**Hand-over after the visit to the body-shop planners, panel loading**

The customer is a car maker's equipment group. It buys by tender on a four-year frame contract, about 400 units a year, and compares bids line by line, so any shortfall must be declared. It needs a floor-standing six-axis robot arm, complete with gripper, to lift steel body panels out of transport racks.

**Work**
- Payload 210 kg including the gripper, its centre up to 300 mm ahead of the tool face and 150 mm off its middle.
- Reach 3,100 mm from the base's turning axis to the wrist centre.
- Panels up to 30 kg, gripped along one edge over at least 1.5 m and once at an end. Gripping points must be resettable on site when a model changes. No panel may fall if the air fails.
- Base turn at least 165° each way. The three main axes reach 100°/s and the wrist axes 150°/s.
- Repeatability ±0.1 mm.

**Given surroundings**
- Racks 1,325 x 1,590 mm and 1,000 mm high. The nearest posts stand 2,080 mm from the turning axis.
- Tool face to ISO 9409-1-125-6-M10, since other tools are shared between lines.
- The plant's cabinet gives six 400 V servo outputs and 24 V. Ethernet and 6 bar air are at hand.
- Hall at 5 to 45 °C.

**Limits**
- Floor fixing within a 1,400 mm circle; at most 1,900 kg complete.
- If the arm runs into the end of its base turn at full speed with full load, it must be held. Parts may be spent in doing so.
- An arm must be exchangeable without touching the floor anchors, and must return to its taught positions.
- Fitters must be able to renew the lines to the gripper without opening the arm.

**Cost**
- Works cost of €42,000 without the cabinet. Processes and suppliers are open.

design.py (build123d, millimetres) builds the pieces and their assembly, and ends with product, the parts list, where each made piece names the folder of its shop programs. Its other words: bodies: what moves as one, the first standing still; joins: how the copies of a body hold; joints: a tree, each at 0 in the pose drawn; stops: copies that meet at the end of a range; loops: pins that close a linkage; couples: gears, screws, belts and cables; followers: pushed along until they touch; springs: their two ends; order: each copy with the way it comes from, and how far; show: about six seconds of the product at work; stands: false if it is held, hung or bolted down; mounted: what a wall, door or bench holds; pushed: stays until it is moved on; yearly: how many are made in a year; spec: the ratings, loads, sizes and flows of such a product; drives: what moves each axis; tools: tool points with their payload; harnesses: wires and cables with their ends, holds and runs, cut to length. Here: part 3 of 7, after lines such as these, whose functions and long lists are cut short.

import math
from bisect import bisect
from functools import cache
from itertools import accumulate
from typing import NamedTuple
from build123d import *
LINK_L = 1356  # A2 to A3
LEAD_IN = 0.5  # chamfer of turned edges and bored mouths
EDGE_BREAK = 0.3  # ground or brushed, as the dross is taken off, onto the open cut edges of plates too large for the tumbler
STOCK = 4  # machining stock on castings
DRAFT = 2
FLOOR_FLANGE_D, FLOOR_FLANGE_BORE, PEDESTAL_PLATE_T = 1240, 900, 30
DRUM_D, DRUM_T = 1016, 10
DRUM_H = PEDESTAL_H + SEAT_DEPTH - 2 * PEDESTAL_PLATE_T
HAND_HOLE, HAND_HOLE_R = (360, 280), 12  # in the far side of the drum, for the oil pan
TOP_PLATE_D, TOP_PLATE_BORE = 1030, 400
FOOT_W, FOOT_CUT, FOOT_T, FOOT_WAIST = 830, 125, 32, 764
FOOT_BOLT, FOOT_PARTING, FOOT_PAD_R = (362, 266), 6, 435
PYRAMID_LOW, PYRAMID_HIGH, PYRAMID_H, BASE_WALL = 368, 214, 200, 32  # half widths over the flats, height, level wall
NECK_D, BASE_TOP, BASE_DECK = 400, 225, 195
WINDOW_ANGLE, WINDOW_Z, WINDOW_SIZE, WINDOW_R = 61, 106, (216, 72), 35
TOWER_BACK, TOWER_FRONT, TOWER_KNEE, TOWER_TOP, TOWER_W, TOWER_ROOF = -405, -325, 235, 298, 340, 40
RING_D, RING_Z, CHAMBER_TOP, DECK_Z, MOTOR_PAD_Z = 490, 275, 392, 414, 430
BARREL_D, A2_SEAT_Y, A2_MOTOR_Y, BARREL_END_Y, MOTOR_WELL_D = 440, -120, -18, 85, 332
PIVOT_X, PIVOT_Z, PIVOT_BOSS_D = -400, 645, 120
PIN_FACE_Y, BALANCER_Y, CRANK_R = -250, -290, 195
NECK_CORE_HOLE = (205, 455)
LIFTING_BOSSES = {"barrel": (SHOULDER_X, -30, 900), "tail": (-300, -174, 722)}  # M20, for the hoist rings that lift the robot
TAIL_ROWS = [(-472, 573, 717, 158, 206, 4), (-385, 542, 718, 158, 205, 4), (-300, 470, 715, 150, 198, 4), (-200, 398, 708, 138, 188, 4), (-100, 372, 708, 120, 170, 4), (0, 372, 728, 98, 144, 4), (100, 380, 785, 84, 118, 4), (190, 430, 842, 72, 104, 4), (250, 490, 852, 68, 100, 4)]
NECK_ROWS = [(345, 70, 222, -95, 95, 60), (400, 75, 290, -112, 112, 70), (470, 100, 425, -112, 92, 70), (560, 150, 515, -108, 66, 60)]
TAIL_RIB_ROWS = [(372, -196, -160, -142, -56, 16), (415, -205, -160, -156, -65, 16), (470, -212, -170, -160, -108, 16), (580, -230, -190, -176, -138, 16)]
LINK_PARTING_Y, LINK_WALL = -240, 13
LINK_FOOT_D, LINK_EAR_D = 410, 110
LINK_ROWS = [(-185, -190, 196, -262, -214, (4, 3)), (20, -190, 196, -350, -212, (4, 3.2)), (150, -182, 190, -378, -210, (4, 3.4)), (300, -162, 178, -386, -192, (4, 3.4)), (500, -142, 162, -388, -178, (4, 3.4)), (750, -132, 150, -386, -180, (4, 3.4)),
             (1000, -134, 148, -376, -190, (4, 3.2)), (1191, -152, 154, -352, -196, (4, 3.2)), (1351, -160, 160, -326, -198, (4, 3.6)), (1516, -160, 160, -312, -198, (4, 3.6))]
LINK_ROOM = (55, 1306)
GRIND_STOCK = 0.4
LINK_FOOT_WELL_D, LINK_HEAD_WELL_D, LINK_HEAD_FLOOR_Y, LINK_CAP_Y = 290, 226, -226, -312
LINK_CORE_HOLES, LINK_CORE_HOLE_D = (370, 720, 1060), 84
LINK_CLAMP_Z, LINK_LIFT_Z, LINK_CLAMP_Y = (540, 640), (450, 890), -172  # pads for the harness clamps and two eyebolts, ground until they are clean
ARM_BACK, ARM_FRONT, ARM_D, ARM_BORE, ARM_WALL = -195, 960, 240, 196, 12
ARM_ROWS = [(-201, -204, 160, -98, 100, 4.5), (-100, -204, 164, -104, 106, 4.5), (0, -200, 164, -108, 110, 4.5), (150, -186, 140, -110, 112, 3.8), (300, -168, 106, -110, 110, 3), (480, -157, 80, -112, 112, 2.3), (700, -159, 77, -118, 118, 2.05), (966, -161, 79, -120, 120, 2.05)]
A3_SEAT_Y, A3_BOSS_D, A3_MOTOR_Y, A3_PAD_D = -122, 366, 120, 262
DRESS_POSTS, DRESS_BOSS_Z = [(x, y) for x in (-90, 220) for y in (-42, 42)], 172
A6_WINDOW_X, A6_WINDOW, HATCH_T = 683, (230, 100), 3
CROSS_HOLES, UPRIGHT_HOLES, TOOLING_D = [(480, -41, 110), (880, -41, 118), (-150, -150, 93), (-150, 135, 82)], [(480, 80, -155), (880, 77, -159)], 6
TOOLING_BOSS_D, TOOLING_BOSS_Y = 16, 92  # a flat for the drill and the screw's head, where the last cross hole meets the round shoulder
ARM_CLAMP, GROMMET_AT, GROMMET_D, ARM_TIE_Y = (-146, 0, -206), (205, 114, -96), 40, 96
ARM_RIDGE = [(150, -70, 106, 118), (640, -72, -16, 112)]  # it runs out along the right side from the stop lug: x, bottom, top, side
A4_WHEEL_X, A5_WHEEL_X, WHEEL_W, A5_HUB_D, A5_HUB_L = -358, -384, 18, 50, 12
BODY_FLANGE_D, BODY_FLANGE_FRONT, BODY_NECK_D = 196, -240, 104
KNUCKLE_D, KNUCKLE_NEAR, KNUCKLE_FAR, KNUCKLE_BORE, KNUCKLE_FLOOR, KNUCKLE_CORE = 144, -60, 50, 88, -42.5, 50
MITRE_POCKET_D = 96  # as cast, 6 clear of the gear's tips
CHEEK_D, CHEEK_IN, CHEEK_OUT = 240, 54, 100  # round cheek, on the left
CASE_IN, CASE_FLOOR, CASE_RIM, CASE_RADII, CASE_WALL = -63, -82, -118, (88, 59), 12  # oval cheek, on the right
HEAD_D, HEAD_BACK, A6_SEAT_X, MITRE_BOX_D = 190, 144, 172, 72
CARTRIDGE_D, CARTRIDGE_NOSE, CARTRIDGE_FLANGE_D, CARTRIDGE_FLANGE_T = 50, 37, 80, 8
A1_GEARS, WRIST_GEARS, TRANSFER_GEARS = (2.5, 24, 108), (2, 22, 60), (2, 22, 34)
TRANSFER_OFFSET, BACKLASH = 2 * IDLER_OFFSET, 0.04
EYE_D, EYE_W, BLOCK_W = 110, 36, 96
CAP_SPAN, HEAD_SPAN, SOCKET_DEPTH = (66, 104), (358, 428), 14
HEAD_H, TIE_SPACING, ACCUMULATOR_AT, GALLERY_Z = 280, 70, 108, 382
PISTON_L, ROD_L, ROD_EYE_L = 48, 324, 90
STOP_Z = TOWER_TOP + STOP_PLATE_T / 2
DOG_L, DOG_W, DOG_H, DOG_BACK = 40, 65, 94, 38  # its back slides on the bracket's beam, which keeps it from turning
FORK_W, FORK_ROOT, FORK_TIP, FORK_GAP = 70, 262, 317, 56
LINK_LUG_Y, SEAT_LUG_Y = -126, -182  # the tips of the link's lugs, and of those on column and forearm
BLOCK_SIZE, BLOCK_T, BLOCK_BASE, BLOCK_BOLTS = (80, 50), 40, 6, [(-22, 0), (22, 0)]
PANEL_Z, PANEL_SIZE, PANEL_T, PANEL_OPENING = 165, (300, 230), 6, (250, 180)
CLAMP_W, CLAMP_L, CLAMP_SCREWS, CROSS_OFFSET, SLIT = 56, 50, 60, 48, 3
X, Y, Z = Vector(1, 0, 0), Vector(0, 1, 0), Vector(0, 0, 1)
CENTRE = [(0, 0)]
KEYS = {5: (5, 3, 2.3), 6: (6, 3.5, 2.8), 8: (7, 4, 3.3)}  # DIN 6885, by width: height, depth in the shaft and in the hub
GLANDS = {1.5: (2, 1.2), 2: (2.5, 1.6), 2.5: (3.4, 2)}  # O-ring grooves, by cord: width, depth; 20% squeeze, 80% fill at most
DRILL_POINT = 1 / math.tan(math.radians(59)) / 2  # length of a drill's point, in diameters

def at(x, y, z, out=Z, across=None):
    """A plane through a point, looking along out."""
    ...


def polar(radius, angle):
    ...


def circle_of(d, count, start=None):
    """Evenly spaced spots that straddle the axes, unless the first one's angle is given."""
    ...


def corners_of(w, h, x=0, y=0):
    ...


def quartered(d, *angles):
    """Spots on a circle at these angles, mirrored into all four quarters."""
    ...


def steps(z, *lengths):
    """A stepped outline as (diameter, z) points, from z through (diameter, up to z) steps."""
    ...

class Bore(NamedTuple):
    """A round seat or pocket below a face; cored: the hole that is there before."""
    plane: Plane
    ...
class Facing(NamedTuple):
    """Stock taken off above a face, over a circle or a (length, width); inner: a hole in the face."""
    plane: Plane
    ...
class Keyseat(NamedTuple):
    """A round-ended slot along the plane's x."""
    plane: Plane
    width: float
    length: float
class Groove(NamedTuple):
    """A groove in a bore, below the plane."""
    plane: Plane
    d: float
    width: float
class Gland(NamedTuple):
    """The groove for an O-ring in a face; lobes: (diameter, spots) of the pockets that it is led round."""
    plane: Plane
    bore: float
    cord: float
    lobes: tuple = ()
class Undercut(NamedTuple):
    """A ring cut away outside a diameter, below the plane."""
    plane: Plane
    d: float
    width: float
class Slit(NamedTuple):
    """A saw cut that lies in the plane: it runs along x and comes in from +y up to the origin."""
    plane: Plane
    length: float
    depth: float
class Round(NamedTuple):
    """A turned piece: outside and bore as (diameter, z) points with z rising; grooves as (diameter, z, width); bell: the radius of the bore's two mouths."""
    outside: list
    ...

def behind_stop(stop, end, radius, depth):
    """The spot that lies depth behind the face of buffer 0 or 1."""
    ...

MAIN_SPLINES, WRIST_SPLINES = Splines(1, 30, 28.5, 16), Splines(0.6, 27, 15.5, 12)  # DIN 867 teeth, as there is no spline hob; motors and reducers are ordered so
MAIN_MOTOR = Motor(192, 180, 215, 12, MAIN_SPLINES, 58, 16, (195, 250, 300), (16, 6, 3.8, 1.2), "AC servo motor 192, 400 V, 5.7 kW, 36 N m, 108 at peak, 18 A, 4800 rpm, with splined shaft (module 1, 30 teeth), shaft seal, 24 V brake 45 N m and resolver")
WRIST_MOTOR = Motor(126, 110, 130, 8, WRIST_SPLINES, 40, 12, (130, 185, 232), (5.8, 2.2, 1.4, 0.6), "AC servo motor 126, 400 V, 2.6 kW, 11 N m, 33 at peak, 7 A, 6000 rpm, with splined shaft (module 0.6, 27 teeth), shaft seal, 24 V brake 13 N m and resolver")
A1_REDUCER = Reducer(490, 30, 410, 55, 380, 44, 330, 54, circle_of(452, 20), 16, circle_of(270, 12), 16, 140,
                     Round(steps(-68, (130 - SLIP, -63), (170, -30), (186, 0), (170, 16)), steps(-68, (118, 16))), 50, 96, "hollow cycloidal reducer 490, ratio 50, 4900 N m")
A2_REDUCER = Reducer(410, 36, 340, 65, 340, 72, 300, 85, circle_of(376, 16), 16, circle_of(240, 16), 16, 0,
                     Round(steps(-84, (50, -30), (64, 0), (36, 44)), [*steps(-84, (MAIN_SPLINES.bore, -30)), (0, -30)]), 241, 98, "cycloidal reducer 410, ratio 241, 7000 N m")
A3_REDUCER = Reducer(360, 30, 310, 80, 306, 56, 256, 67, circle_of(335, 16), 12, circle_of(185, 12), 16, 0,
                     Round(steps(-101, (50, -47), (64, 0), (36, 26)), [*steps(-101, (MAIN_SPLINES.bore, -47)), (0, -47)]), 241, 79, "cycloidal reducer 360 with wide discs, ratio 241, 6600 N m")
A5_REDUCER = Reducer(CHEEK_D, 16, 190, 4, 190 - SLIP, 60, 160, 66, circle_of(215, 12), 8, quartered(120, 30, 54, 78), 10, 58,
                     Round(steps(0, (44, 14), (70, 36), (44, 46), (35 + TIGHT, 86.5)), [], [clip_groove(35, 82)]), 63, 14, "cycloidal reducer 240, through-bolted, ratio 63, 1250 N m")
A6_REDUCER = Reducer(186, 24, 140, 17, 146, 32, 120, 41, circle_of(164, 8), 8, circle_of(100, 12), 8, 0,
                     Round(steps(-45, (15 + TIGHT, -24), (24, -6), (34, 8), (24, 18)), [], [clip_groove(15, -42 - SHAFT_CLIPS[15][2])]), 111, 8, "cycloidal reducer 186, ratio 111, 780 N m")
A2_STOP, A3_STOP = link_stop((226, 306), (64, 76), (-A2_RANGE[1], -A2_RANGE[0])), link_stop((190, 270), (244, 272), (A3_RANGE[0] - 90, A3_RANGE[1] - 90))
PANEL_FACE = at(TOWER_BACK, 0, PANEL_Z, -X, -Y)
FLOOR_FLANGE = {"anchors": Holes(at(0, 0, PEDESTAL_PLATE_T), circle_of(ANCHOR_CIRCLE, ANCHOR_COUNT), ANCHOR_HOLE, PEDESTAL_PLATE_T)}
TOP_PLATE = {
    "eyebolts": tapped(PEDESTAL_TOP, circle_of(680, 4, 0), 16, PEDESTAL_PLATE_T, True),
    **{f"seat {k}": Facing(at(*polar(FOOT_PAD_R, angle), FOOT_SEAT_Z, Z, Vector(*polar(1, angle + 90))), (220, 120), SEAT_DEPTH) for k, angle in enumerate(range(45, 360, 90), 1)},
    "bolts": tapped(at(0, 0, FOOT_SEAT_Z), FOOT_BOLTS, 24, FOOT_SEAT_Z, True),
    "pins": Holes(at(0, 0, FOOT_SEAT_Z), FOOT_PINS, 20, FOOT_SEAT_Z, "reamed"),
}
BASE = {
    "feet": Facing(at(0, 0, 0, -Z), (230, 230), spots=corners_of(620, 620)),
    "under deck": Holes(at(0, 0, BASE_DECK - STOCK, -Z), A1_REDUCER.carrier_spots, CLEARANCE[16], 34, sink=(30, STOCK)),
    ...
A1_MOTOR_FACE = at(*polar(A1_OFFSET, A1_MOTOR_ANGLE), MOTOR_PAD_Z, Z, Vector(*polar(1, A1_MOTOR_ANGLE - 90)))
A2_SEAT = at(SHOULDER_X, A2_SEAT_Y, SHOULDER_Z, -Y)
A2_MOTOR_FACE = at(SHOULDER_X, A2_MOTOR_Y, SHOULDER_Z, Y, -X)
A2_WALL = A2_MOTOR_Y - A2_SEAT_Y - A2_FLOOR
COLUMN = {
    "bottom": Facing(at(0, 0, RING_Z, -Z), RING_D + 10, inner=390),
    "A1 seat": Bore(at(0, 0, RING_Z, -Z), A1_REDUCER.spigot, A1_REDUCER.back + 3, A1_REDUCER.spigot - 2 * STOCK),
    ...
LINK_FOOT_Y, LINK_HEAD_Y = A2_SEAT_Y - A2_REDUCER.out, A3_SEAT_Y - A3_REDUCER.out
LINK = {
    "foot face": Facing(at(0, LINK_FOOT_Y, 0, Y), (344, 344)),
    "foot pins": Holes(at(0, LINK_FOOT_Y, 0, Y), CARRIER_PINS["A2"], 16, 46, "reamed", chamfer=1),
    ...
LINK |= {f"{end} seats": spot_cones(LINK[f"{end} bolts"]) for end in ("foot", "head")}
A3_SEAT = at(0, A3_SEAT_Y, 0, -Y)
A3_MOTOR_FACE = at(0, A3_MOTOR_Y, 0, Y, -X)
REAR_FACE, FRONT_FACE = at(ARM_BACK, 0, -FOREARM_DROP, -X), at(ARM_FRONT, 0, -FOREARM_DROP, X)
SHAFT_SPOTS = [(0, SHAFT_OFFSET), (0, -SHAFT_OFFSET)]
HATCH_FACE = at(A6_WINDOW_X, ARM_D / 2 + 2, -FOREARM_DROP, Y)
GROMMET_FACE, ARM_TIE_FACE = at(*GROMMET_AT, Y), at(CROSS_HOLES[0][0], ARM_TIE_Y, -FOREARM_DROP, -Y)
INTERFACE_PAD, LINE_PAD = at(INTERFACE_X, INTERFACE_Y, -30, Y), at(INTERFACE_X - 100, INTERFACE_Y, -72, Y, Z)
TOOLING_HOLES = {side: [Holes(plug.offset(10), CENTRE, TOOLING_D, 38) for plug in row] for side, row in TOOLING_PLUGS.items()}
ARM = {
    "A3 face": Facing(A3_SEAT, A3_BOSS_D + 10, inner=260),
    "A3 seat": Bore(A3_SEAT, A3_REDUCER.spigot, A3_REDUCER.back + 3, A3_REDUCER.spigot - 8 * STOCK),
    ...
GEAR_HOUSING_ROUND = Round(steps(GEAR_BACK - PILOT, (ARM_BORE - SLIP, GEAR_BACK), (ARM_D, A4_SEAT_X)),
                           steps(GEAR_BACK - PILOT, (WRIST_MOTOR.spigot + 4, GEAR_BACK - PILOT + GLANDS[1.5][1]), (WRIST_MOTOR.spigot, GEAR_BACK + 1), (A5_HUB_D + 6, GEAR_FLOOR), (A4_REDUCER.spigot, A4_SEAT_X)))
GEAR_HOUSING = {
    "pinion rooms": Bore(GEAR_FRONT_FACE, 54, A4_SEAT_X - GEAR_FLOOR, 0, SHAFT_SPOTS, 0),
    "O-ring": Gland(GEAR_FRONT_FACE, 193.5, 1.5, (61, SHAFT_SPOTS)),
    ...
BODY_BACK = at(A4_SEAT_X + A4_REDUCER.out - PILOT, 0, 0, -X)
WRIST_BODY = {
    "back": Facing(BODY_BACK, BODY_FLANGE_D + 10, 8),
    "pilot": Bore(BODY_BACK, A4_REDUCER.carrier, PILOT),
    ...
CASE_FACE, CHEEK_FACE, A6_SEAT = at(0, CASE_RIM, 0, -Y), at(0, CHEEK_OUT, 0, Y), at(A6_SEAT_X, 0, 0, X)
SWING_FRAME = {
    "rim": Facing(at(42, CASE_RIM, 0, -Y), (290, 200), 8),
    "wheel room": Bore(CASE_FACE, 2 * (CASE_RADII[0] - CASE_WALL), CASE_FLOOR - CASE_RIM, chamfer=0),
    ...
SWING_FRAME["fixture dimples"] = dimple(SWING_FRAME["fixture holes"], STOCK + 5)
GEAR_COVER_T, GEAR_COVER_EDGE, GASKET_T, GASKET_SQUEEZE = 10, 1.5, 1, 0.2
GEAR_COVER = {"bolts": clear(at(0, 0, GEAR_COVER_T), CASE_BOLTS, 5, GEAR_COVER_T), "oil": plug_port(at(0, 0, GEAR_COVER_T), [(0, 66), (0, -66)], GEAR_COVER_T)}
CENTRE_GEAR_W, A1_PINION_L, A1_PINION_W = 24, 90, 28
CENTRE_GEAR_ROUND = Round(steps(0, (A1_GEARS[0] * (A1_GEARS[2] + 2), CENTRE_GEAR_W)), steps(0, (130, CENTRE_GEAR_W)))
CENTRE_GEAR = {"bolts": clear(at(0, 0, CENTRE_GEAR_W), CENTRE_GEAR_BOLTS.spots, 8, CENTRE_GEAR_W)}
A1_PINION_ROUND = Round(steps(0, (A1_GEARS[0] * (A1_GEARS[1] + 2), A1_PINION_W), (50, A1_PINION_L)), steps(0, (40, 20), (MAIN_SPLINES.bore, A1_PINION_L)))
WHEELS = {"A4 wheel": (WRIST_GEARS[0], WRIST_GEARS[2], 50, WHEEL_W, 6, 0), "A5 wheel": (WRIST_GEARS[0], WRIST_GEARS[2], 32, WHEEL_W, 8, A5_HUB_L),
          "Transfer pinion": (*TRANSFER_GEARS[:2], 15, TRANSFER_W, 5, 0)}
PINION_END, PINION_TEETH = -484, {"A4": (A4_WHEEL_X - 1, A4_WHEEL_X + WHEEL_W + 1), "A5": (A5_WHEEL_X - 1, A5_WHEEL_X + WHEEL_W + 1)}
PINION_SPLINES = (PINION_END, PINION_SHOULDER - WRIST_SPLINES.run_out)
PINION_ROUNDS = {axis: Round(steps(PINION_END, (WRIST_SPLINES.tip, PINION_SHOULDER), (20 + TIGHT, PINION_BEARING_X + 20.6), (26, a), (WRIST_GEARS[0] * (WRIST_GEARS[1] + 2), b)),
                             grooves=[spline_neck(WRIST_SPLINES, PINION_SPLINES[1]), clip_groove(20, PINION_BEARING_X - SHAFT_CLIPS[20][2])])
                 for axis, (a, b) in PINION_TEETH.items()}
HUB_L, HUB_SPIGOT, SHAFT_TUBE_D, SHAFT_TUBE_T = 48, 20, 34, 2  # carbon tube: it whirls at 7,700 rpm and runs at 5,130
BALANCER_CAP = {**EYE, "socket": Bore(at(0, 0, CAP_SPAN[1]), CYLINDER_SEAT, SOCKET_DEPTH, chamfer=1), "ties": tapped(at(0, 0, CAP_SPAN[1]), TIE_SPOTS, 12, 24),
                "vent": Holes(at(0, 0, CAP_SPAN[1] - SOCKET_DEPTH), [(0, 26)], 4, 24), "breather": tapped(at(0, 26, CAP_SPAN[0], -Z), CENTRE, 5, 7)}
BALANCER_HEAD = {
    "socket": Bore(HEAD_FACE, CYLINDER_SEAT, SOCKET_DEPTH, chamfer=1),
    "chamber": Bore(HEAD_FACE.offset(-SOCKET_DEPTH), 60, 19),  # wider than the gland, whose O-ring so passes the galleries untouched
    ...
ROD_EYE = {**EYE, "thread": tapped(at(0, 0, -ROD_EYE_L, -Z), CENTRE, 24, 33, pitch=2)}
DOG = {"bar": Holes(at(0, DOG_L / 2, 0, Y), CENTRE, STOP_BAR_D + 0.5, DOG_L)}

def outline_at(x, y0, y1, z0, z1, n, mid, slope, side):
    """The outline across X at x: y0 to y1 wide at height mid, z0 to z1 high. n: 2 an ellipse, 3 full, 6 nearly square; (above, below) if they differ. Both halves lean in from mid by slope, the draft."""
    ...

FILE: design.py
def rounded(s, depth, how):
    """Rows that close the end s over depth: a "dome", a barrel about "y" or "z" (which narrows at its tip, for draft), or "flat" with an edge of that radius."""
    x, y0, y1, z0, z1, n, mid = s
    y, out = (y0 + y1) / 2, []
    for f in (0.12, 0.2, 0.3, 0.4, 0.5, 0.6, 0.7, 0.8, 0.87, 0.93, 0.97, 0.99, 1):
        fy, fz = {"dome": (f, f), "y": (1, f), "z": (f, 1 - (1 - f) ** 4 * 1.3), "flat": (1, 1)}[how]
        edge = abs(depth) * (1 - f) * (how == "flat")
        out.append((x + depth * (1 - math.sqrt(1 - f * f)), y + (y0 - y) * fy + edge, y + (y1 - y) * fy - edge, mid + (z0 - mid) * fz + edge, mid + (z1 - mid) * fz - edge, n, mid))
    return out


def even(rows):
    """Rows at even steps, on curves that pass through the given ones and never overshoot them: a loft through uneven sections bulges."""
    flat = [(*r[:5], *(r[5] if isinstance(r[5], tuple) else (r[5], r[5])), r[6]) for r in rows]
    gaps = [math.hypot(b[0] - a[0], max(abs(v - u) for u, v in zip(a[1:5], b[1:5]))) for a, b in zip(flat, flat[1:])]
    rates = [[(v - u) / h for u, v in zip(a, b)] for a, b, h in zip(flat, flat[1:], gaps)]
    slopes = [rates[0], *([2 * p * q / (p + q) if p * q > 0 else 0 for p, q in zip(a, b)] for a, b in zip(rates, rates[1:])), rates[-1]]
    out, count = [], min(max(round(sum(gaps) / 15), 20), 40)
    for i in range(count):
        s, k = i * sum(gaps) / (count - 1), 0
        while k < len(gaps) - 1 and s > gaps[k]:
            s, k = s - gaps[k], k + 1
        t, h = s / gaps[k], gaps[k]
        r = [(1 + 2 * t) * (1 - t) ** 2 * a + t * (1 - t) ** 2 * h * p + t * t * (3 - 2 * t) * b + t * t * (t - 1) * h * q for a, b, p, q in zip(flat[k], flat[k + 1], slopes[k], slopes[k + 1])]
        out.append((*r[:5], (r[5], r[6]), r[7]))
    return out


def laid(rows, wall, start, end, past):
    rows = [(*r[:5], r[5] if len(r) > 5 else 2.5, r[6] if len(r) > 6 else (r[3] + r[4]) / 2) for r in rows]
    if wall:
        slope = lambda k, i: (rows[min(k + 1, len(rows) - 1)][i] - rows[max(k - 1, 0)][i]) / (rows[min(k + 1, len(rows) - 1)][0] - rows[max(k - 1, 0)][0])
        rows = [(r[0], *(r[i] + wall * math.hypot(1, slope(k, i)) * (1 if i % 2 else -1) for i in range(1, 5)), *r[5:]) for k, r in enumerate(rows)]
    for way, how in ((1, start), (-1, end)):
        first, rest = (rows[0], rows[1:]) if way > 0 else (rows[-1], rows[-2::-1])
        first = (first[0] + way * (wall if how else -past * bool(wall)), *first[1:])
        rows = ((rounded(first, way * max(how[0] - wall, 1), how[1]) if how else [first]) + rest)[::way]
    return even(rows)


def sculpted(rows, wall=0.0, start=None, end=None, side=0, past=1.0, draft=1.5, plane=Plane.XY):
    """A smooth solid along X through rows (x, y0, y1, z0, z1, n, mid); n and mid may be left off; mid = z0 (a flat bottom) is for solid bodies with square or dome ends only.
    start, end: (depth, "dome", "y", "z" or "flat") closes that end inside the first or last x, round or with an edge radius, and the next row lies further in than depth; None cuts it square and leaves it open.
    With wall: the room inside, which runs past an open end. side: 1 or -1 gives only what lies above or below mid; a room then reaches 1 past it, so that a half shell is the one less the other. plane: where X, Y and Z lie."""
    rows = [(*r[:6], r[6] - side * bool(wall)) for r in laid(rows, wall, start, end, past)]
    near = [(rows[max(k - 1, 0)], rows[min(k + 1, len(rows) - 1)]) for k in range(len(rows))]
    steep = [min(math.hypot(1, max(abs(b[1] - a[1]), abs(b[2] - a[2])) / (b[0] - a[0])), 4) for a, b in near]
    return Solid.make_loft([plane * outline_at(*r, math.tan(math.radians(draft)) * s, side) for r, s in zip(rows, steep)])


# ================================================================ features, used inside a BuildPart
def chamfered(points, size=LEAD_IN):
    """A closed (diameter, z) outline, anticlockwise, with its square outside corners broken."""
    out = []
    for a, b, c in zip(points[-1:] + points[:-1], points, points[1:] + points[:1]):
        before, after = Vector((b[0] - a[0]) / 2, b[1] - a[1]), Vector((c[0] - b[0]) / 2, c[1] - b[1])
        if b[0] and before.cross(after).Z > 0 and abs(before.dot(after)) < 1e-6 and min(before.length, after.length) > 1.8 * size:
            out += [(b[0] + 2 * way.X, b[1] + way.Y) for way in (-before.normalized() * size, after.normalized() * size)]
        else:
            out.append(b)
    return out


def section_of(shape):
    """The half section of a turned piece, without its grooves."""
    (_, low), (_, high) = shape.outside[0], shape.outside[-1]
    bore = shape.bore or [(0, low)]
    return chamfered(shape.outside + ([(0, high)] if bore[-1][1] < high else []) + bore[::-1])


def revolved(points, plane=Plane.XY, mode=Mode.ADD, radius=0):
    """Revolves a closed (diameter, z) outline about the plane's normal; radius rounds its corners."""
    with BuildSketch(Plane(plane.origin, plane.x_dir, -plane.y_dir)) as half:
        with BuildLine():
            Polyline(*[(d / 2, z) for d, z in points], close=True)
        make_face()
        if radius:
            fillet([v for v in half.vertices() if v.X > 1e-6], radius)
    return revolve(half.sketch, Axis(plane.origin, plane.z_dir), mode=mode)


def cone(plane, d, low, high, top=None, mode=Mode.ADD, radius=0):
    """A cylinder along the plane's normal, or a cone that ends in the diameter top."""
    return revolved([(0, low), (d, low), (top or d, high), (0, high)], plane, mode, radius)


def sleeve(d, bore, low, high, plane=Plane.XY, mode=Mode.ADD):
    revolved([(bore, low), (d, low), (d, high), (bore, high)], plane, mode)


def slab(plane, size, radius, height, taper=0, mode=Mode.ADD):
    """A rectangle with round corners, extruded from the plane."""
    with BuildSketch(plane) as outline:
        RectangleRounded(*size, radius) if radius else Rectangle(*size)
    return extrude(outline.sketch, height, taper=taper, mode=mode)


def turn(shape):
    revolved(section_of(shape))
    for d, z, width in shape.grooves:
        sleeve(d + 30, d, z, z + width, mode=Mode.SUBTRACT)
    for d, z, width in shape.bore_grooves:
        cone(Plane.XY, d, z, z + width, mode=Mode.SUBTRACT)
    if shape.bell:
        for (d, z), way in ((shape.bore[0], 1), (shape.bore[-1], -1)):
            with BuildSketch(Plane.XZ) as corner:
                with Locations((d / 2, z)):
                    Rectangle(2 * shape.bell, 2 * shape.bell)
                with Locations((d / 2 + shape.bell, z + way * shape.bell)):
                    Circle(shape.bell, mode=Mode.SUBTRACT)
            revolve(corner.sketch, Axis.Z, mode=Mode.SUBTRACT)


def tap_drill(hole):
    return round(hole.d - hole.pitch + 0.001, 1)


def drilled_depth(hole):
    """How deep a blind hole is drilled at full diameter."""
    return hole.depth + 2 * hole.pitch


def cutter_outline(feature):
    """The (diameter, z) outline of what a round feature takes away."""
    if isinstance(feature, Facing):
        return [(0, 0), (feature.size, 0), (feature.size, feature.stock + 1), (0, feature.stock + 1)]
    if isinstance(feature, Groove):
        return [(0, 0), (feature.d, 0), (feature.d, -feature.width), (0, -feature.width)]
    d, depth = feature.d, feature.depth
    mouth = [(0, 0), (d + 2 * feature.chamfer, 0), (d, -feature.chamfer)] if feature.chamfer else [(0, 0), (d, 0)]
    if isinstance(feature, Bore):
        return [*mouth, (d, -depth), (0, -depth)]
    if feature.sink:
        mouth = [(0, 1), (feature.sink[0], 1), (feature.sink[0], -feature.sink[1]), (d, -feature.sink[1])]
    if feature.through:
        return [*mouth, (d, -depth), (0, -depth)]
    drill, floor = tap_drill(feature) if feature.pitch else d, drilled_depth(feature)
    return [*mouth, (d, -depth), *([(drill, -depth), (drill, -floor)] if drill < d else []), (0, -floor - drill * DRILL_POINT)]


def spots_of(feature, rise=0):
    """The places of a feature's holes, rise above its face."""
    return [feature.plane.location * Pos(u, v, rise) for u, v in getattr(feature, "spots", CENTRE)]


def gland_outline(gland, grow=0.0):
    """What the middle of an O-ring's groove encloses, or one of its sides."""
    with BuildSketch() as outline:
        Circle((gland.bore + gland.cord) / 2 + grow)
        if gland.lobes:
            with Locations(*gland.lobes[1]):
                Circle(gland.lobes[0] / 2 + grow)
            fillet([v for v in outline.vertices() if abs(v.Y) > 1], 6 - grow)
    return outline.sketch


def machine(*features):
    """Cuts faces, seats, holes, keyseats, grooves and slits, in turn."""
    for feature in features:
        if isinstance(feature, Keyseat):
            with BuildSketch(feature.plane) as slot:
                SlotOverall(feature.length, feature.width)
            extrude(slot.sketch, KEYS[feature.width][1], both=True, mode=Mode.SUBTRACT)
        elif isinstance(feature, Gland):
            width, depth = GLANDS[feature.cord]
            with BuildSketch(feature.plane) as groove:
                add(gland_outline(feature, width / 2))
                add(gland_outline(feature, -width / 2), mode=Mode.SUBTRACT)
            extrude(groove.sketch, depth, -feature.plane.z_dir, mode=Mode.SUBTRACT)
        elif isinstance(feature, Undercut):
            sleeve(2 * feature.d, feature.d, -feature.width, 0, feature.plane, Mode.SUBTRACT)
        elif isinstance(feature, Slit):
            with Locations(feature.plane.location * Pos(0, feature.depth / 2 + 1)):
                Box(feature.length + 2, feature.depth + 2, SLIT, mode=Mode.SUBTRACT)
        else:
            if isinstance(feature, Facing) and isinstance(feature.size, tuple):
                cutter = slab(Plane.XY, feature.size, 25 * (min(feature.size) > 50), feature.stock + 1, mode=Mode.PRIVATE)
            else:
                cutter = revolved(cutter_outline(feature), mode=Mode.PRIVATE)
            add([place * cutter for place in spots_of(feature)], clean=False, mode=Mode.SUBTRACT)


def keyway(bore, width, low, high):
    """A DIN 6885 keyway in a hub, toward +x."""
    with Locations((0, 0, low)):
        Box(bore / 2 + KEYS[width][2], width, high - low, align=(Align.MIN, Align.CENTER, Align.MIN), mode=Mode.SUBTRACT)


def flank(module, teeth, count=6, thinner=BACKLASH, addendum=1):
    """Points (radius, half the tooth's angle) up one 20 degree involute flank."""
    pitch = module * teeth / 2
    base = pitch * math.cos(math.radians(20))
    roll = lambda r: math.tan(math.acos(base / r)) - math.acos(base / r)
    half = (math.pi * module / 2 - thinner) / (2 * pitch) + roll(pitch)
    low = max(base, pitch - 1.25 * module)
    return [(r, math.degrees(half - roll(r))) for r in (low + (pitch + addendum * module - low) * (k / (count - 1)) ** 1.5 for k in range(count))]


def cut_teeth(module, teeth, low, high, thinner=BACKLASH):
    """Cuts the gaps of a spur gear; a tooth looks to +x."""
    side = [(r, 180 / teeth - angle) for r, angle in flank(module, teeth, thinner=thinner)]
    root, outside = module * (teeth / 2 - 1.25), side[-1][0] + 1
    with BuildSketch() as gap:
        with BuildLine():
            for way in (1, -1):
                Spline(*[polar(r, way * angle) for r, angle in side])
                if root < side[0][0] - 1e-6:
                    Line(polar(root, way * side[0][1]), polar(side[0][0], way * side[0][1]))
            ThreePointArc(polar(root, side[0][1]), (root, 0), polar(root, -side[0][1]))
            Polyline(polar(*side[-1]), polar(outside, side[-1][1]), polar(outside, -side[-1][1]), polar(side[-1][0], -side[-1][1]))
        make_face()
    with BuildSketch(Plane.XY.offset(low)) as gaps:
        with PolarLocations(0, teeth, 180 / teeth):
            add(gap.sketch)
    extrude(gaps.sketch, high - low, Z, mode=Mode.SUBTRACT)


def spline_flanks(splines):
    """Three points on each flank of a splined bore, anticlockwise; its grooves end a quarter of a module beyond the shaft's tips."""
    side = flank(splines.module, splines.teeth, 3, 0, 1.25)
    return [[polar(r, 360 * k / splines.teeth + way * angle) for r, angle in side[::-way]] for k in range(splines.teeth) for way in (-1, 1)]


def spline_bore(splines, low, high):
    flanks = spline_flanks(splines)
    with BuildSketch(Plane.XY.offset(low)) as section:
        with BuildLine():
            for side, following in zip(flanks, flanks[1:] + flanks[:1]):
                ThreePointArc(*side)
                Line(side[-1], following[0])
        make_face()
    extrude(section.sketch, high - low, Z, mode=Mode.SUBTRACT)


def rounded_polygon(plane, points, radius):
    with BuildSketch(plane) as outline:
        with BuildLine():
            Polyline(*points, close=True)
        make_face()
        if radius:
            fillet(outline.vertices(), radius)
    return outline.sketch


def oval(plane, radii, spacing):
    """Two circles and the lines that touch both."""
    angle = math.degrees(math.acos((radii[0] - radii[1]) / spacing))
    (ax, ay), (bx, by) = polar(radii[0], angle), polar(radii[1], angle)
    with BuildSketch(plane) as outline:
        with BuildLine():
            ThreePointArc((ax, ay), (-radii[0], 0), (ax, -ay))
            Line((ax, -ay), (spacing + bx, -by))
            ThreePointArc((spacing + bx, -by), (spacing + radii[1], 0), (spacing + bx, by))
            Line((spacing + bx, by), (ax, ay))
        make_face()
    return outline.sketch


def end_draft(parting, low, high, width=600):
    """Keeps what lies between two values of the plane's x, and gives both ends their draft."""
    extrude(rounded_polygon(parting, corners_of(high - low, width, (low + high) / 2), 0), 200, both=True, taper=1.2, mode=Mode.INTERSECT)


def lug(plane, points, tip_y, root_y):
    """A drafted lug with this outline at its tip; the plane looks along -y from the axis."""
    tip = rounded_polygon(plane.offset(plane.origin.Y - tip_y), points, 5)
    with BuildSketch(plane.offset(plane.origin.Y - root_y)) as root:
        add(rounded_polygon(Plane.XY, points, 5))
        offset(amount=abs(root_y - tip_y) * math.tan(math.radians(DRAFT)))
    loft([tip, root.sketch], True)


def seat_edge(stop, end):
    """The inner and outer corner of the face that carries a buffer."""
    return [behind_stop(stop, end, radius, BLOCK_T) for radius in (stop.radii[0] - 40, stop.radii[1] + 8)]


def level_loft(rows, wall=0, ruled=False, mode=Mode.ADD):
    """A loft through level rectangles with round corners: rows of z, x from and to, y from and to, radius."""
    return loft([rounded_polygon(Plane.XY.offset(z), corners_of(x1 - x0 - 2 * wall, y1 - y0 - 2 * wall, (x0 + x1) / 2, (y0 + y1) / 2), r - wall) for z, x0, x1, y0, y1, r in rows], ruled, mode=mode)


# ================================================================ pedestal
@cache
def make_floor_flange():
    with BuildPart() as flange:
        sleeve(FLOOR_FLANGE_D, FLOOR_FLANGE_BORE, 0, PEDESTAL_PLATE_T)
        chamfer(flange.edges().filter_by(GeomType.CIRCLE), EDGE_BREAK)
        machine(*FLOOR_FLANGE.values())
    return flange.part


@cache
def make_drum_half():
    with BuildPart() as half:
        sleeve(DRUM_D, DRUM_D - 2 * DRUM_T, 0, DRUM_H)
        split(bisect_by=Plane.YZ)
    return half.part


@cache
def make_rear_drum_half():
    spread = 2 * math.tan(HAND_HOLE[0] / (DRUM_D - DRUM_T))
    with BuildPart() as half:
        add(make_drum_half())
        loft([rounded_polygon(at(x, 0, DRUM_H / 2, X), corners_of(x * spread, HAND_HOLE[1]), HAND_HOLE_R) for x in (0.4 * DRUM_D, 0.55 * DRUM_D)], True, mode=Mode.SUBTRACT)
        fillet([edge for face in half.faces() for rim in face.inner_wires() for edge in rim.edges()], EDGE_BREAK)
    return half.part


@cache
def make_top_plate():
    with BuildPart() as plate:
        sleeve(TOP_PLATE_D, TOP_PLATE_BORE, 0, PEDESTAL_PLATE_T)
        chamfer(plate.edges().filter_by(GeomType.CIRCLE), EDGE_BREAK)
        machine(*TOP_PLATE.values())
    return plate.part


# ================================================================ base frame
def octagon(z, inset):
    """The section of the base's eight-sided slope at a height, inset from its skin."""
    half = PYRAMID_LOW - (PYRAMID_LOW - PYRAMID_HIGH) * (z - FOOT_T) / (PYRAMID_H - FOOT_T) - inset
    return rounded_polygon(Plane.XY.offset(z), circle_of(2 * half / math.cos(math.pi / 8), 8), 70 - inset)


def pyramid(low, high, inset=0, mode=Mode.ADD):
    loft([octagon(low, inset), octagon(high, inset)], True, mode=mode)


def foot_outline(z):
    """A square with cut corners; all sides but the tower's are drawn in between the corner pads."""
    a, b, waist = FOOT_W / 2, FOOT_W / 2 - FOOT_CUT, FOOT_WAIST / 2
    side = [(a, -b), (a, 60 - b), (waist, 110 - b), (waist, b - 110), (a, b - 60), (a, b)]
    return rounded_polygon(Plane.XY.offset(z), [*[(y, -x) for x, y in side], *side, *[(-y, x) for x, y in side], (-a, b), (-a, -b)], 40)


@cache
def base_skin():
    with BuildPart() as base:
        extrude(foot_outline(FOOT_PARTING), FOOT_T - FOOT_PARTING, Z, taper=DRAFT)
        for angle in range(45, 360, 90):
            slab(at(*polar(FOOT_PAD_R, angle), FOOT_PARTING, -Z, Vector(*polar(1, angle))), (100, 196), 30, FOOT_PARTING + STOCK, 5)  # foot pads
        pyramid(FOOT_T - 2, PYRAMID_H)
        cone(Plane.XY, NECK_D + 4, PYRAMID_H - 10, BASE_TOP + STOCK, NECK_D)
        level_loft([(FOOT_T - 2, TOWER_BACK - 8, -250, -234, 234, 30), (TOWER_KNEE, TOWER_BACK - 4, TOWER_FRONT + 5, -177, 177, 24), (TOWER_TOP + STOCK, TOWER_BACK - 2, TOWER_FRONT - 2, -TOWER_W / 2, TOWER_W / 2, 24)], ruled=True)
        level_loft([(FOOT_T - 2, -360, -150, -170, 170, 30), (PYRAMID_H + 5, -355, -160, -125, 125, 30)], ruled=True)  # cable tunnel to the tower
    return base.part

@cache
def base_room():
    with BuildPart() as tower:  # the slope runs on inside it, and only the cable tunnel pierces it
        level_loft([(FOOT_T + 4, TOWER_BACK + 18, -272, -214, 214, 14), (TOWER_KNEE - 5, TOWER_BACK + 18, TOWER_FRONT - 10, -163, 163, 14), (TOWER_TOP - TOWER_ROOF, TOWER_BACK + 18, TOWER_FRONT - 16, -158, 158, 14)], ruled=True)
        pyramid(FOOT_T, PYRAMID_H, mode=Mode.SUBTRACT)
    with BuildPart() as room:
        for way in quartered(2, WINDOW_ANGLE):
            slab(at(0, 0, WINDOW_Z, Vector(*way), Z), WINDOW_SIZE[::-1], WINDOW_R, FOOT_W / 2)
        pyramid(10, PYRAMID_H, -5, Mode.INTERSECT)
        pyramid(FOOT_T, BASE_DECK - STOCK, BASE_WALL)
        extrude(octagon(FOOT_T, BASE_WALL), FOOT_T, -Z)
        cone(Plane.XY, 104, BASE_DECK - 10, BASE_TOP + 40, 98)
        level_loft([(FOOT_T + 18, -355, -100, -148, 148, 20), (BASE_DECK - 8, -340, -100, -112, 112, 20)], ruled=True)
        add(tower.part)
        slab(PANEL_FACE, PANEL_OPENING, 20, -30)
        slab(PANEL_FACE, (PANEL_SIZE[0] + 8, PANEL_SIZE[1] + 8), 14, 30)
    return room.part


@cache
def make_base_frame():
    with BuildPart() as base:
        add(base_skin())
        add(base_room(), mode=Mode.SUBTRACT)
        machine(*BASE.values())
    return base.part


# ================================================================ rotating column
@cache
def column_skin():
    depth = A2_SEAT_Y - BARREL_END_Y
    with BuildPart() as fork:  # it straddles the A1 stop's bar and pushes the dog
        slab(at(FORK_TIP - 55, 0, STOP_Z - DOG_H / 2), (110, FORK_W), 15, DOG_H)
        slab(at(FORK_ROOT + 50, -FORK_W, STOP_Z, Y), (100, FORK_GAP), 10, 2 * FORK_W, mode=Mode.SUBTRACT)
    with BuildPart() as lugs:  # they carry the A2 buffers, and reach over the reducer's flange
        for end in (0, 1):
            lug(A2_SEAT, [*seat_edge(A2_STOP, end), *[behind_stop(A2_STOP, end, *spot) for spot in ((A2_STOP.radii[1] + 8, 72), (204, 124), (150, 124))]], SEAT_LUG_Y, -56)
        cone(A2_SEAT, BARREL_D + 8, STOCK, 100, mode=Mode.SUBTRACT)
    with BuildPart() as column:
        revolved([(0, RING_Z - STOCK), (RING_D, RING_Z - STOCK), (RING_D, 352), (RING_D - 8, 382), (RING_D - 34, 404), (RING_D - 80, DECK_Z), (0, DECK_Z)], at(0, 0, 0, Z, Y), radius=3)
        level_loft(NECK_ROWS)
        revolved([(0, depth), (MOTOR_WELL_D + 38, depth), (BARREL_D - 36, depth + 40), (BARREL_D, A2_SEAT_Y + 30), (BARREL_D - 8, STOCK), (0, STOCK)], A2_SEAT, radius=3)
        add(sculpted(TAIL_ROWS, start=(72, "z"), plane=Plane.XZ))
        level_loft(TAIL_RIB_ROWS, ruled=True)
        cone(COLUMN["pivot"].plane, PIVOT_BOSS_D + 12, -72, STOCK, PIVOT_BOSS_D)
        slab(A1_MOTOR_FACE.offset(-44), (204, 204), 26, 44 + STOCK, DRAFT)
        cone(Plane.XY, 166, DECK_Z - 5, MOTOR_PAD_Z + STOCK, 160)
        slab(COLUMN["mast pad"].plane.offset(-22), (50, 100), 12, 22 + STOCK, DRAFT)
        add([fork.part, lugs.part])
        for spot in LIFTING_BOSSES.values():
            cone(at(*spot), 44, -24, 0, 42)
    return column.part


@cache
def column_rooms():
    """The gear chamber of A1, the seat of the A2 reducer, the motor well and the hollow of the neck."""
    with BuildPart() as neck:
        level_loft(NECK_ROWS, 22)
        cone(at(NECK_CORE_HOLE[0], 0, NECK_CORE_HOLE[1], Y), 56, 0, 150, 60)
        split(bisect_by=Plane.XY.offset(DECK_Z + 4))
        cone(A2_SEAT, A2_REDUCER.spigot + 70, -300, 0, mode=Mode.SUBTRACT)
    with BuildPart() as rooms:
        add(neck.part)
        cone(Plane.XY, A1_REDUCER.spigot - 2 * STOCK, RING_Z - 30, CHAMBER_TOP, radius=3)
        cone(A2_SEAT, A2_REDUCER.spigot - 2 * STOCK, -COLUMN["A2 seat"].depth, 20, radius=3)
        cone(A2_MOTOR_FACE, MOTOR_WELL_D, STOCK, 140, MOTOR_WELL_D + 8, radius=3)
        cone(A2_MOTOR_FACE, COLUMN["A2 motor seat"].cored, -A2_WALL - 1, STOCK + 1)
        cone(COLUMN["pivot"].plane, COLUMN["pivot"].cored, -110, 10)
    return rooms.part


@cache
def make_column():
    with BuildPart() as column:
        add(column_skin())
        add(column_rooms(), mode=Mode.SUBTRACT)
        machine(*COLUMN.values())
    return column.part


# ================================================================ link arm
LINK_PLANE, LINK_FOOT, LINK_HEAD = at(0, 0, 0, Y, Z), at(0, LINK_PARTING_Y, 0, -Y), at(0, LINK_PARTING_Y, LINK_L, -Y)
ROD_WAY = [(0, 0), (-100, 82), (-300, 105), (-300, -260), (170, -260)]  # where the counterbalance's rod passes
LINK_STOPS = ((LINK_FOOT, A2_STOP), (LINK_HEAD, A3_STOP))


@cache
def link_skin():
    floor, inside = LINK_PARTING_Y - PIN_FACE_Y, LINK_PARTING_Y - LINK_FOOT_Y
    with BuildPart() as link:
        add(sculpted([(*row, LINK_PARTING_Y) for row in LINK_ROWS], start=(190, "z"), end=(160, "z"), plane=LINK_PLANE))
        cone(LINK_FOOT, LINK_FOOT_WELL_D, floor - 2, 170, LINK_FOOT_WELL_D + 16, Mode.SUBTRACT)
        extrude(rounded_polygon(LINK_FOOT.offset(floor - 2), ROD_WAY, 0), 170, -Y, taper=-3, mode=Mode.SUBTRACT)
        revolved([(0, inside - STOCK), (336, inside - STOCK), (342, inside + 5), (LINK_FOOT_D - 4, inside + 5), (LINK_FOOT_D, 0), (LINK_FOOT_D - 2, floor), (0, floor)], LINK_FOOT)
        revolved([(0, inside + 5), (LINK_EAR_D - 4, inside + 5), (LINK_EAR_D, 0), (LINK_EAR_D - 3, floor + STOCK), (0, floor + STOCK)], at(-CRANK_R, LINK_PARTING_Y, 0, -Y))
        cone(LINK_HEAD, 280, LINK_PARTING_Y - LINK_HEAD_Y - STOCK, 0, 292)
        cone(LINK_HEAD, 270, LINK_PARTING_Y - LINK_CAP_Y, 150, 280, Mode.SUBTRACT)
        cone(LINK_HEAD, 284, 2, LINK_PARTING_Y - LINK_CAP_Y, 274)
        for z in (*LINK_CLAMP_Z, *LINK_LIFT_Z):
            slab(at(0, LINK_CLAMP_Y - 22, z, Y), (94, 44), 10, 22 + GRIND_STOCK, 3)
        revolved([(0, -50), (204, -50), (198, inside + 9), (161, inside + 9), (160, 0), (164, 20), (0, 20)], LINK_FOOT, Mode.SUBTRACT)
        for axis, stop in LINK_STOPS:
            lug(axis, [polar(radius, angle) for angle, way in zip(stop.faces, (1, -1)) for radius in (stop.radii[0] + 6, stop.radii[1])[::way]], LINK_LUG_Y, LINK_PARTING_Y + 20)
    return link.part


@cache
def link_head_well():
    floor = LINK_PARTING_Y - LINK_HEAD_FLOOR_Y
    with BuildPart() as well:
        revolved([(0, -90), (148, -90), (144, -42), (122, -42), (124, floor), (LINK_HEAD_WELL_D + 4, floor), (LINK_HEAD_WELL_D - 2, 120), (0, 120)], LINK_HEAD)
    return well.part


@cache
def link_room():
    rows = [row for row in laid([(*row, LINK_PARTING_Y) for row in LINK_ROWS], 0, None, None, 0) if LINK_ROOM[0] + 30 < row[0] < LINK_ROOM[1] - 30]
    rows = [(LINK_ROOM[0] - LINK_WALL, *rows[0][1:3], rows[0][3] + 4, rows[0][4] - 8, *rows[0][5:]), *rows, (LINK_ROOM[1] + LINK_WALL, *rows[-1][1:3], rows[-1][3] + 12, rows[-1][4] - 2, *rows[-1][5:])]
    with BuildPart() as room:
        add(sculpted(rows, LINK_WALL, start=(LINK_WALL + 15, "flat"), end=(LINK_WALL + 15, "flat"), plane=LINK_PLANE))
        cone(LINK_FOOT, LINK_FOOT_WELL_D + 2 * LINK_WALL, -40, 170, LINK_FOOT_WELL_D + 2 * LINK_WALL + 20, Mode.SUBTRACT)
        extrude(rounded_polygon(LINK_FOOT.offset(-40), [(x, z + LINK_WALL + 8) for x, z in ROD_WAY], 0), 210, -Y, mode=Mode.SUBTRACT)
        revolved([(0, -60), (256, -60), (256, 36), (296, 54), (304, 150), (0, 150)], LINK_HEAD, Mode.SUBTRACT)
        for axis, stop in LINK_STOPS:  # a web behind each lug ties the two walls together
            slab(Plane(axis.location * Rot(0, 0, sum(stop.faces) / 2) * Pos(sum(stop.radii) / 2, 0, -60)), (LINK_WALL + 3, 110), 7, 220, mode=Mode.SUBTRACT)
        for z in LINK_CORE_HOLES:
            cone(at(0, LINK_PARTING_Y, z, Y), LINK_CORE_HOLE_D + 4, 5, 120, LINK_CORE_HOLE_D - 4)
    return room.part


@cache
def make_link_arm():
    with BuildPart() as link:
        add(link_skin())
        add([link_room(), link_head_well()], mode=Mode.SUBTRACT)
        machine(*LINK.values())
    return link.part


# ================================================================ forearm
@cache
def forearm_skin():
    with BuildPart() as stop:  # it carries both A3 buffers, and reaches over the reducer's flange
        lug(A3_SEAT, seat_edge(A3_STOP, 1) + seat_edge(A3_STOP, 0)[::-1], SEAT_LUG_Y, -50)
        cone(A3_SEAT, A3_BOSS_D + 12, STOCK, 100, A3_BOSS_D + 19, Mode.SUBTRACT)
    with BuildPart() as arm:
        add(sculpted([(*row, 0) for row in ARM_ROWS], plane=Plane.XZ))
        end_draft(Plane.XZ, ARM_BACK - STOCK - 1.5, ARM_FRONT + STOCK + 1.5)
        revolved([(0, A3_SEAT_Y - 50), (A3_BOSS_D - 50, A3_SEAT_Y - 50), (A3_BOSS_D + 8, A3_SEAT_Y), (A3_BOSS_D, STOCK), (0, STOCK)], A3_SEAT)
        cone(A3_MOTOR_FACE, A3_PAD_D + 8, -60, STOCK, A3_PAD_D)
        slab(HATCH_FACE.offset(-40), (A6_WINDOW[0] + 46, A6_WINDOW[1] + 30), 16, 40 + STOCK, DRAFT)
        cone(GROMMET_FACE, GROMMET_D + 26, -50, STOCK - 1, GROMMET_D + 20)
        add(stop.part)
        loft([rounded_polygon(at(x, 0, 0, X), corners_of(side - 40, top - bottom, -20 - side / 2, (bottom + top) / 2), 22) for x, bottom, top, side in ARM_RIDGE], True)
        for pad, size in ((INTERFACE_PAD, (66, 52)), (LINE_PAD, (62, 36))):
            slab(pad.offset(-34), size, 8, 34 + STOCK, DRAFT)
        extrude(rounded_polygon(Plane.XZ, corners_of(92, 40, ARM_CLAMP[0], ARM_CLAMP[2] + 20 - STOCK), 3), 24, both=True, taper=DRAFT)
        for x in {x for x, _ in DRESS_POSTS}:
            extrude(rounded_polygon(Plane.XZ, corners_of(44, 100, x, DRESS_BOSS_Z - 44), 6), 64, both=True, taper=DRAFT)
        x, z, _ = CROSS_HOLES[-1]
        for way in (Y, -Y):
            cone(at(x, 0, z, way), TOOLING_BOSS_D + 4, TOOLING_BOSS_Y - 20, TOOLING_BOSS_Y, TOOLING_BOSS_D)
    return arm.part


@cache
def forearm_room():
    rows = [(ARM_BACK + 25 - ARM_WALL, *ARM_ROWS[0][1:]), *ARM_ROWS[1:-1], (ARM_FRONT - 40 + ARM_WALL, *ARM_ROWS[-1][1:])]
    with BuildPart() as room:
        add(sculpted([(*row, 0) for row in rows], ARM_WALL, start=(ARM_WALL + 8, "flat"), end=(ARM_WALL + 8, "flat"), plane=Plane.XZ))
        cone(A3_SEAT, A3_BOSS_D - 16, -A3_REDUCER.back - 21, 0, A3_BOSS_D, Mode.SUBTRACT)
        cone(A3_MOTOR_FACE, A3_PAD_D - 12, -34, 0, A3_PAD_D, Mode.SUBTRACT)
        cone(ARM["A3 drain"].plane, 28, -50, 0, mode=Mode.SUBTRACT)
        slab(ARM_TIE_FACE, (30, 24), 6, -12, mode=Mode.SUBTRACT)
        slab(at(sum(A3_STOP.radii) / 2, -56, 0, -Y), (16, 400), 0, 60, mode=Mode.SUBTRACT)  # rib behind the stop lug
        slab(at(sum(A3_STOP.radii) / 2, -84, 22, -Y), (44, 56), 12, 80)  # the lug is hollow
        for x in {x for x, _ in DRESS_POSTS}:
            slab(at(x, 0, DRESS_BOSS_Z - 34), (32, 130), 10, 40, mode=Mode.SUBTRACT)
        slab(at(*ARM_CLAMP), (100, 40), 10, 24, mode=Mode.SUBTRACT)
        cone(A3_MOTOR_FACE, MAIN_MOTOR.spigot - 2 * STOCK, -50, 50, MAIN_MOTOR.spigot - 4 * STOCK)
        cone(FRONT_FACE, ARM_BORE - 2 * STOCK, -60, 80)
        for spot in SHAFT_SPOTS:
            cone(Plane(FRONT_FACE.location * Pos(*spot)), SHAFT_TUBE_D + 10, -60, 80)
        for place in spots_of(ARM["rear seats"]):
            cone(Plane(place), WRIST_MOTOR.spigot - 2 * STOCK, -30, 70)
        slab(HATCH_FACE.offset(-50), (A6_WINDOW[0] + 3, A6_WINDOW[1] + 3), 16, 80, DRAFT)
    return room.part


@cache
def forearm_recess():
    with BuildPart() as recess:
        cone(A3_SEAT, A3_REDUCER.spigot - 4 * STOCK, -ARM["A3 seat"].depth, 20, A3_REDUCER.spigot - 2 * STOCK, radius=4)
    return recess.part


@cache
def make_forearm():
    with BuildPart() as arm:
        add(forearm_skin())
        add(forearm_room(), mode=Mode.SUBTRACT)
        add(forearm_recess(), mode=Mode.SUBTRACT)
        machine(*ARM.values(), *[hole for row in TOOLING_HOLES.values() for hole in row])
    return arm.part


# ================================================================ wrist housings
@cache
def make_gear_housing():
    with BuildPart() as housing:
        turn(GEAR_HOUSING_ROUND)
        machine(*GEAR_HOUSING.values())
    return housing.part


@cache
def wrist_body_skin():
    back = BODY_BACK.origin.X - STOCK - 1
    with BuildPart() as knuckle:
        cone(at(0, 0, 0, Y), KNUCKLE_D, -80, 80)
        end_draft(at(0, 0, 0, Z, Y), KNUCKLE_NEAR - STOCK - 1, KNUCKLE_FAR + STOCK + 1)
    with BuildPart() as wrist:
        revolved([(0, back - 9), (BODY_FLANGE_D, back - 9), (BODY_FLANGE_D, BODY_FLANGE_FRONT + 3), (140, BODY_FLANGE_FRONT + 12), (120, -210), (BODY_NECK_D + 4, -160), (BODY_NECK_D, -100), (BODY_NECK_D, -20), (0, -20)], at(0, 0, 0, X), radius=3)
        end_draft(Plane.XY, back, 100)
        add(knuckle.part)
    return wrist.part


@cache
def wrist_body_room():
    with BuildPart() as room:
        revolved([(0, BODY_BACK.origin.X - 60), (46, BODY_BACK.origin.X - 60), (46, -66), (60, -66), (60, -48), (72, -48), (MITRE_POCKET_D, -40), (MITRE_POCKET_D, -24), (80, -10), (0, -10)], at(0, 0, 0, X))
        Box(1000, -2 * KNUCKLE_FLOOR - STOCK, 200, mode=Mode.INTERSECT)  # beside the gear the room is milled
        cone(at(0, 0, 0, Y), KNUCKLE_CORE, KNUCKLE_NEAR - 50, 0)
        cone(at(0, 0, 0, Y), 72, KNUCKLE_FLOOR + STOCK, KNUCKLE_FAR + 50)
    return room.part


@cache
def make_wrist_body():
    with BuildPart() as wrist:
        add(wrist_body_skin())
        add(wrist_body_room(), mode=Mode.SUBTRACT)
        machine(*WRIST_BODY.values())
    return wrist.part


@cache
def swing_frame_casting():
    with BuildPart() as frame:
        revolved([(A5_REDUCER.spigot - 2 * STOCK, CHEEK_IN), (CHEEK_D, CHEEK_IN), (CHEEK_D, CHEEK_OUT + STOCK), (A5_REDUCER.spigot - 2 * STOCK, CHEEK_OUT + STOCK)], at(0, 0, 0, Y, -X), radius=3)
        extrude(oval(at(0, CASE_IN, 0, -Y), CASE_RADII, TRANSFER_OFFSET), CASE_IN - CASE_RIM + STOCK, -Y)
        cone(at(0, 0, 0, X), HEAD_D, HEAD_BACK, A6_SEAT_X + STOCK, radius=3)
        bridge = [(92, -58), (HEAD_BACK + 10, -50), (HEAD_BACK + 10, 50), (92, 58), (104, 0)]
        extrude(rounded_polygon(at(0, CHEEK_IN + 2, 0, -Y), bridge, 0), 24, Y)
        box = [(TRANSFER_OFFSET, -MITRE_BOX_D / 2 + 1), (HEAD_BACK + 5, -44), (HEAD_BACK + 5, 44), (TRANSFER_OFFSET, MITRE_BOX_D / 2 - 1)]
        extrude(rounded_polygon(at(0, CASE_IN - 5, 0, -Y), box, 0), CHEEK_IN - CASE_IN + 10, Y)
        cone(at(TRANSFER_OFFSET, 0, 0, Y), MITRE_BOX_D, CASE_IN - 8, 38, radius=6)
        extrude(oval(at(0, CASE_FLOOR - STOCK, 0, -Y), (CASE_RADII[0] - CASE_WALL - 8, 24), TRANSFER_OFFSET - 62), 50, -Y, mode=Mode.SUBTRACT)
        floor, room = STOCK - CASE_FLOOR, SWING_FRAME["pinion room"].d - 2 * STOCK
        revolved([(0, -20), *steps(-20, (CARTRIDGE_D - 6, floor), (room, 140)), (0, 140)], at(TRANSFER_OFFSET, 0, 0, -Y), Mode.SUBTRACT)
        revolved([(0, -50), *steps(-50, (38, STOCK - A6_REDUCER.back), (A6_REDUCER.spigot - 2 * STOCK, 10)), (0, 10)], A6_SEAT, Mode.SUBTRACT)
    return frame.part


@cache
def make_swing_frame():
    with BuildPart() as frame:
        add(swing_frame_casting())
        machine(*SWING_FRAME.values())
    return frame.part


# ================================================================ turned pieces
def turned_piece(shape, features=None):
    with BuildPart() as piece:
        turn(shape)
        machine(*(features or {}).values())
    return piece.part


def splined_hub(shape, splines, *features):
    with BuildPart() as hub:
        turn(shape)
        spline_bore(splines, 0, shape.bore[-1][1])
        machine(*features)
    return hub.part


def plain_tube(d, wall, length, *features):
    with BuildPart() as tube:
        sleeve(d, d - 2 * wall, 0, length)
        machine(*features)
    return tube.part


def wheel_round(name):
    module, teeth, bore, width, _, hub = WHEELS[name]
    return Round(steps(-hub, *[(A5_HUB_D, 0)] * bool(hub), (module * (teeth + 2), width)), steps(-hub, (bore, width)))


def keyed_wheel(name, thinner=BACKLASH):
    module, teeth, bore, width, key, hub = WHEELS[name]
    with BuildPart() as wheel:
        turn(wheel_round(name))
        keyway(bore, key, -hub, width)
        cut_teeth(module, teeth, 0, width, thinner)
    return wheel.part


def pinion_shaft(axis):
    with BuildPart() as pinion:
        turn(PINION_ROUNDS[axis])
        cut_teeth(*WRIST_SPLINES[:2], *PINION_SPLINES)
        cut_teeth(*WRIST_GEARS[:2], *PINION_TEETH[axis])
    return pinion.part


@cache
def make_centre_gear():
    with BuildPart() as gear:
        turn(CENTRE_GEAR_ROUND)
        machine(*CENTRE_GEAR.values())
        cut_teeth(A1_GEARS[0], A1_GEARS[2], 0, CENTRE_GEAR_W)
    return gear.part


@cache
def make_a1_pinion():
    with BuildPart() as pinion:
        turn(A1_PINION_ROUND)
        spline_bore(MAIN_SPLINES, 0, A1_PINION_L)
        cut_teeth(*A1_GEARS[:2], 0, A1_PINION_W)
    return pinion.part


# ================================================================ milled pieces
@cache
def make_gear_cover():
    with BuildPart() as cover:
        extrude(oval(Plane.XY, CASE_RADII, TRANSFER_OFFSET), GEAR_COVER_T, Z)
        chamfer(cover.edges().group_by(Axis.Z)[-1], GEAR_COVER_EDGE)
        machine(*GEAR_COVER.values())
    return cover.part


def eye_outline(reach):
    """A bearing eye with a shank that ends reach from its middle, in x and z."""
    with BuildSketch(Plane.XZ) as eye:
        Circle(EYE_D / 2)
        with Locations((0, reach / 2)):
            Rectangle(54, abs(reach))
        fillet([v for v in eye.vertices() if abs(abs(v.X) - 27) < 1e-6 and abs(v.Y) < abs(reach) - 1], 12)
    return eye.sketch


def cap_outline():
    """The side view of the counterbalance's cap."""
    with BuildSketch(Plane.XZ) as side:
        Circle(EYE_D / 2)
        Rectangle(EYE_D, CAP_SPAN[1], align=(Align.CENTER, Align.MIN))
    return side.sketch


CAP_CHEEKS = [Facing(at(0, way * EYE_W / 2, CAP_SPAN[0] - 80, Y * way), (170, 160), (BLOCK_W - EYE_W) / 2) for way in (-1, 1)]


@cache
def make_balancer_cap():
    with BuildPart() as cap:
        extrude(cap_outline(), BLOCK_W / 2, both=True)
        machine(*CAP_CHEEKS, *BALANCER_CAP.values())
    return cap.part


@cache
def make_balancer_head():
    with BuildPart() as head:
        slab(Plane.XY.offset(HEAD_SPAN[0]), (HEAD_H, BLOCK_W), 0, HEAD_SPAN[1] - HEAD_SPAN[0])
        machine(*BALANCER_HEAD.values())
    return head.part


@cache
def make_rod_eye():
    with BuildPart() as eye:
        extrude(eye_outline(-ROD_EYE_L), EYE_W / 2, both=True)
        machine(*ROD_EYE.values())
    return eye.part


@cache
def make_stop_dog():
    with BuildPart() as dog:
        with Locations((DOG_W / 2 - DOG_BACK, 0)):
            Box(DOG_W, DOG_L, DOG_H)
        machine(*DOG.values())
    return dog.part
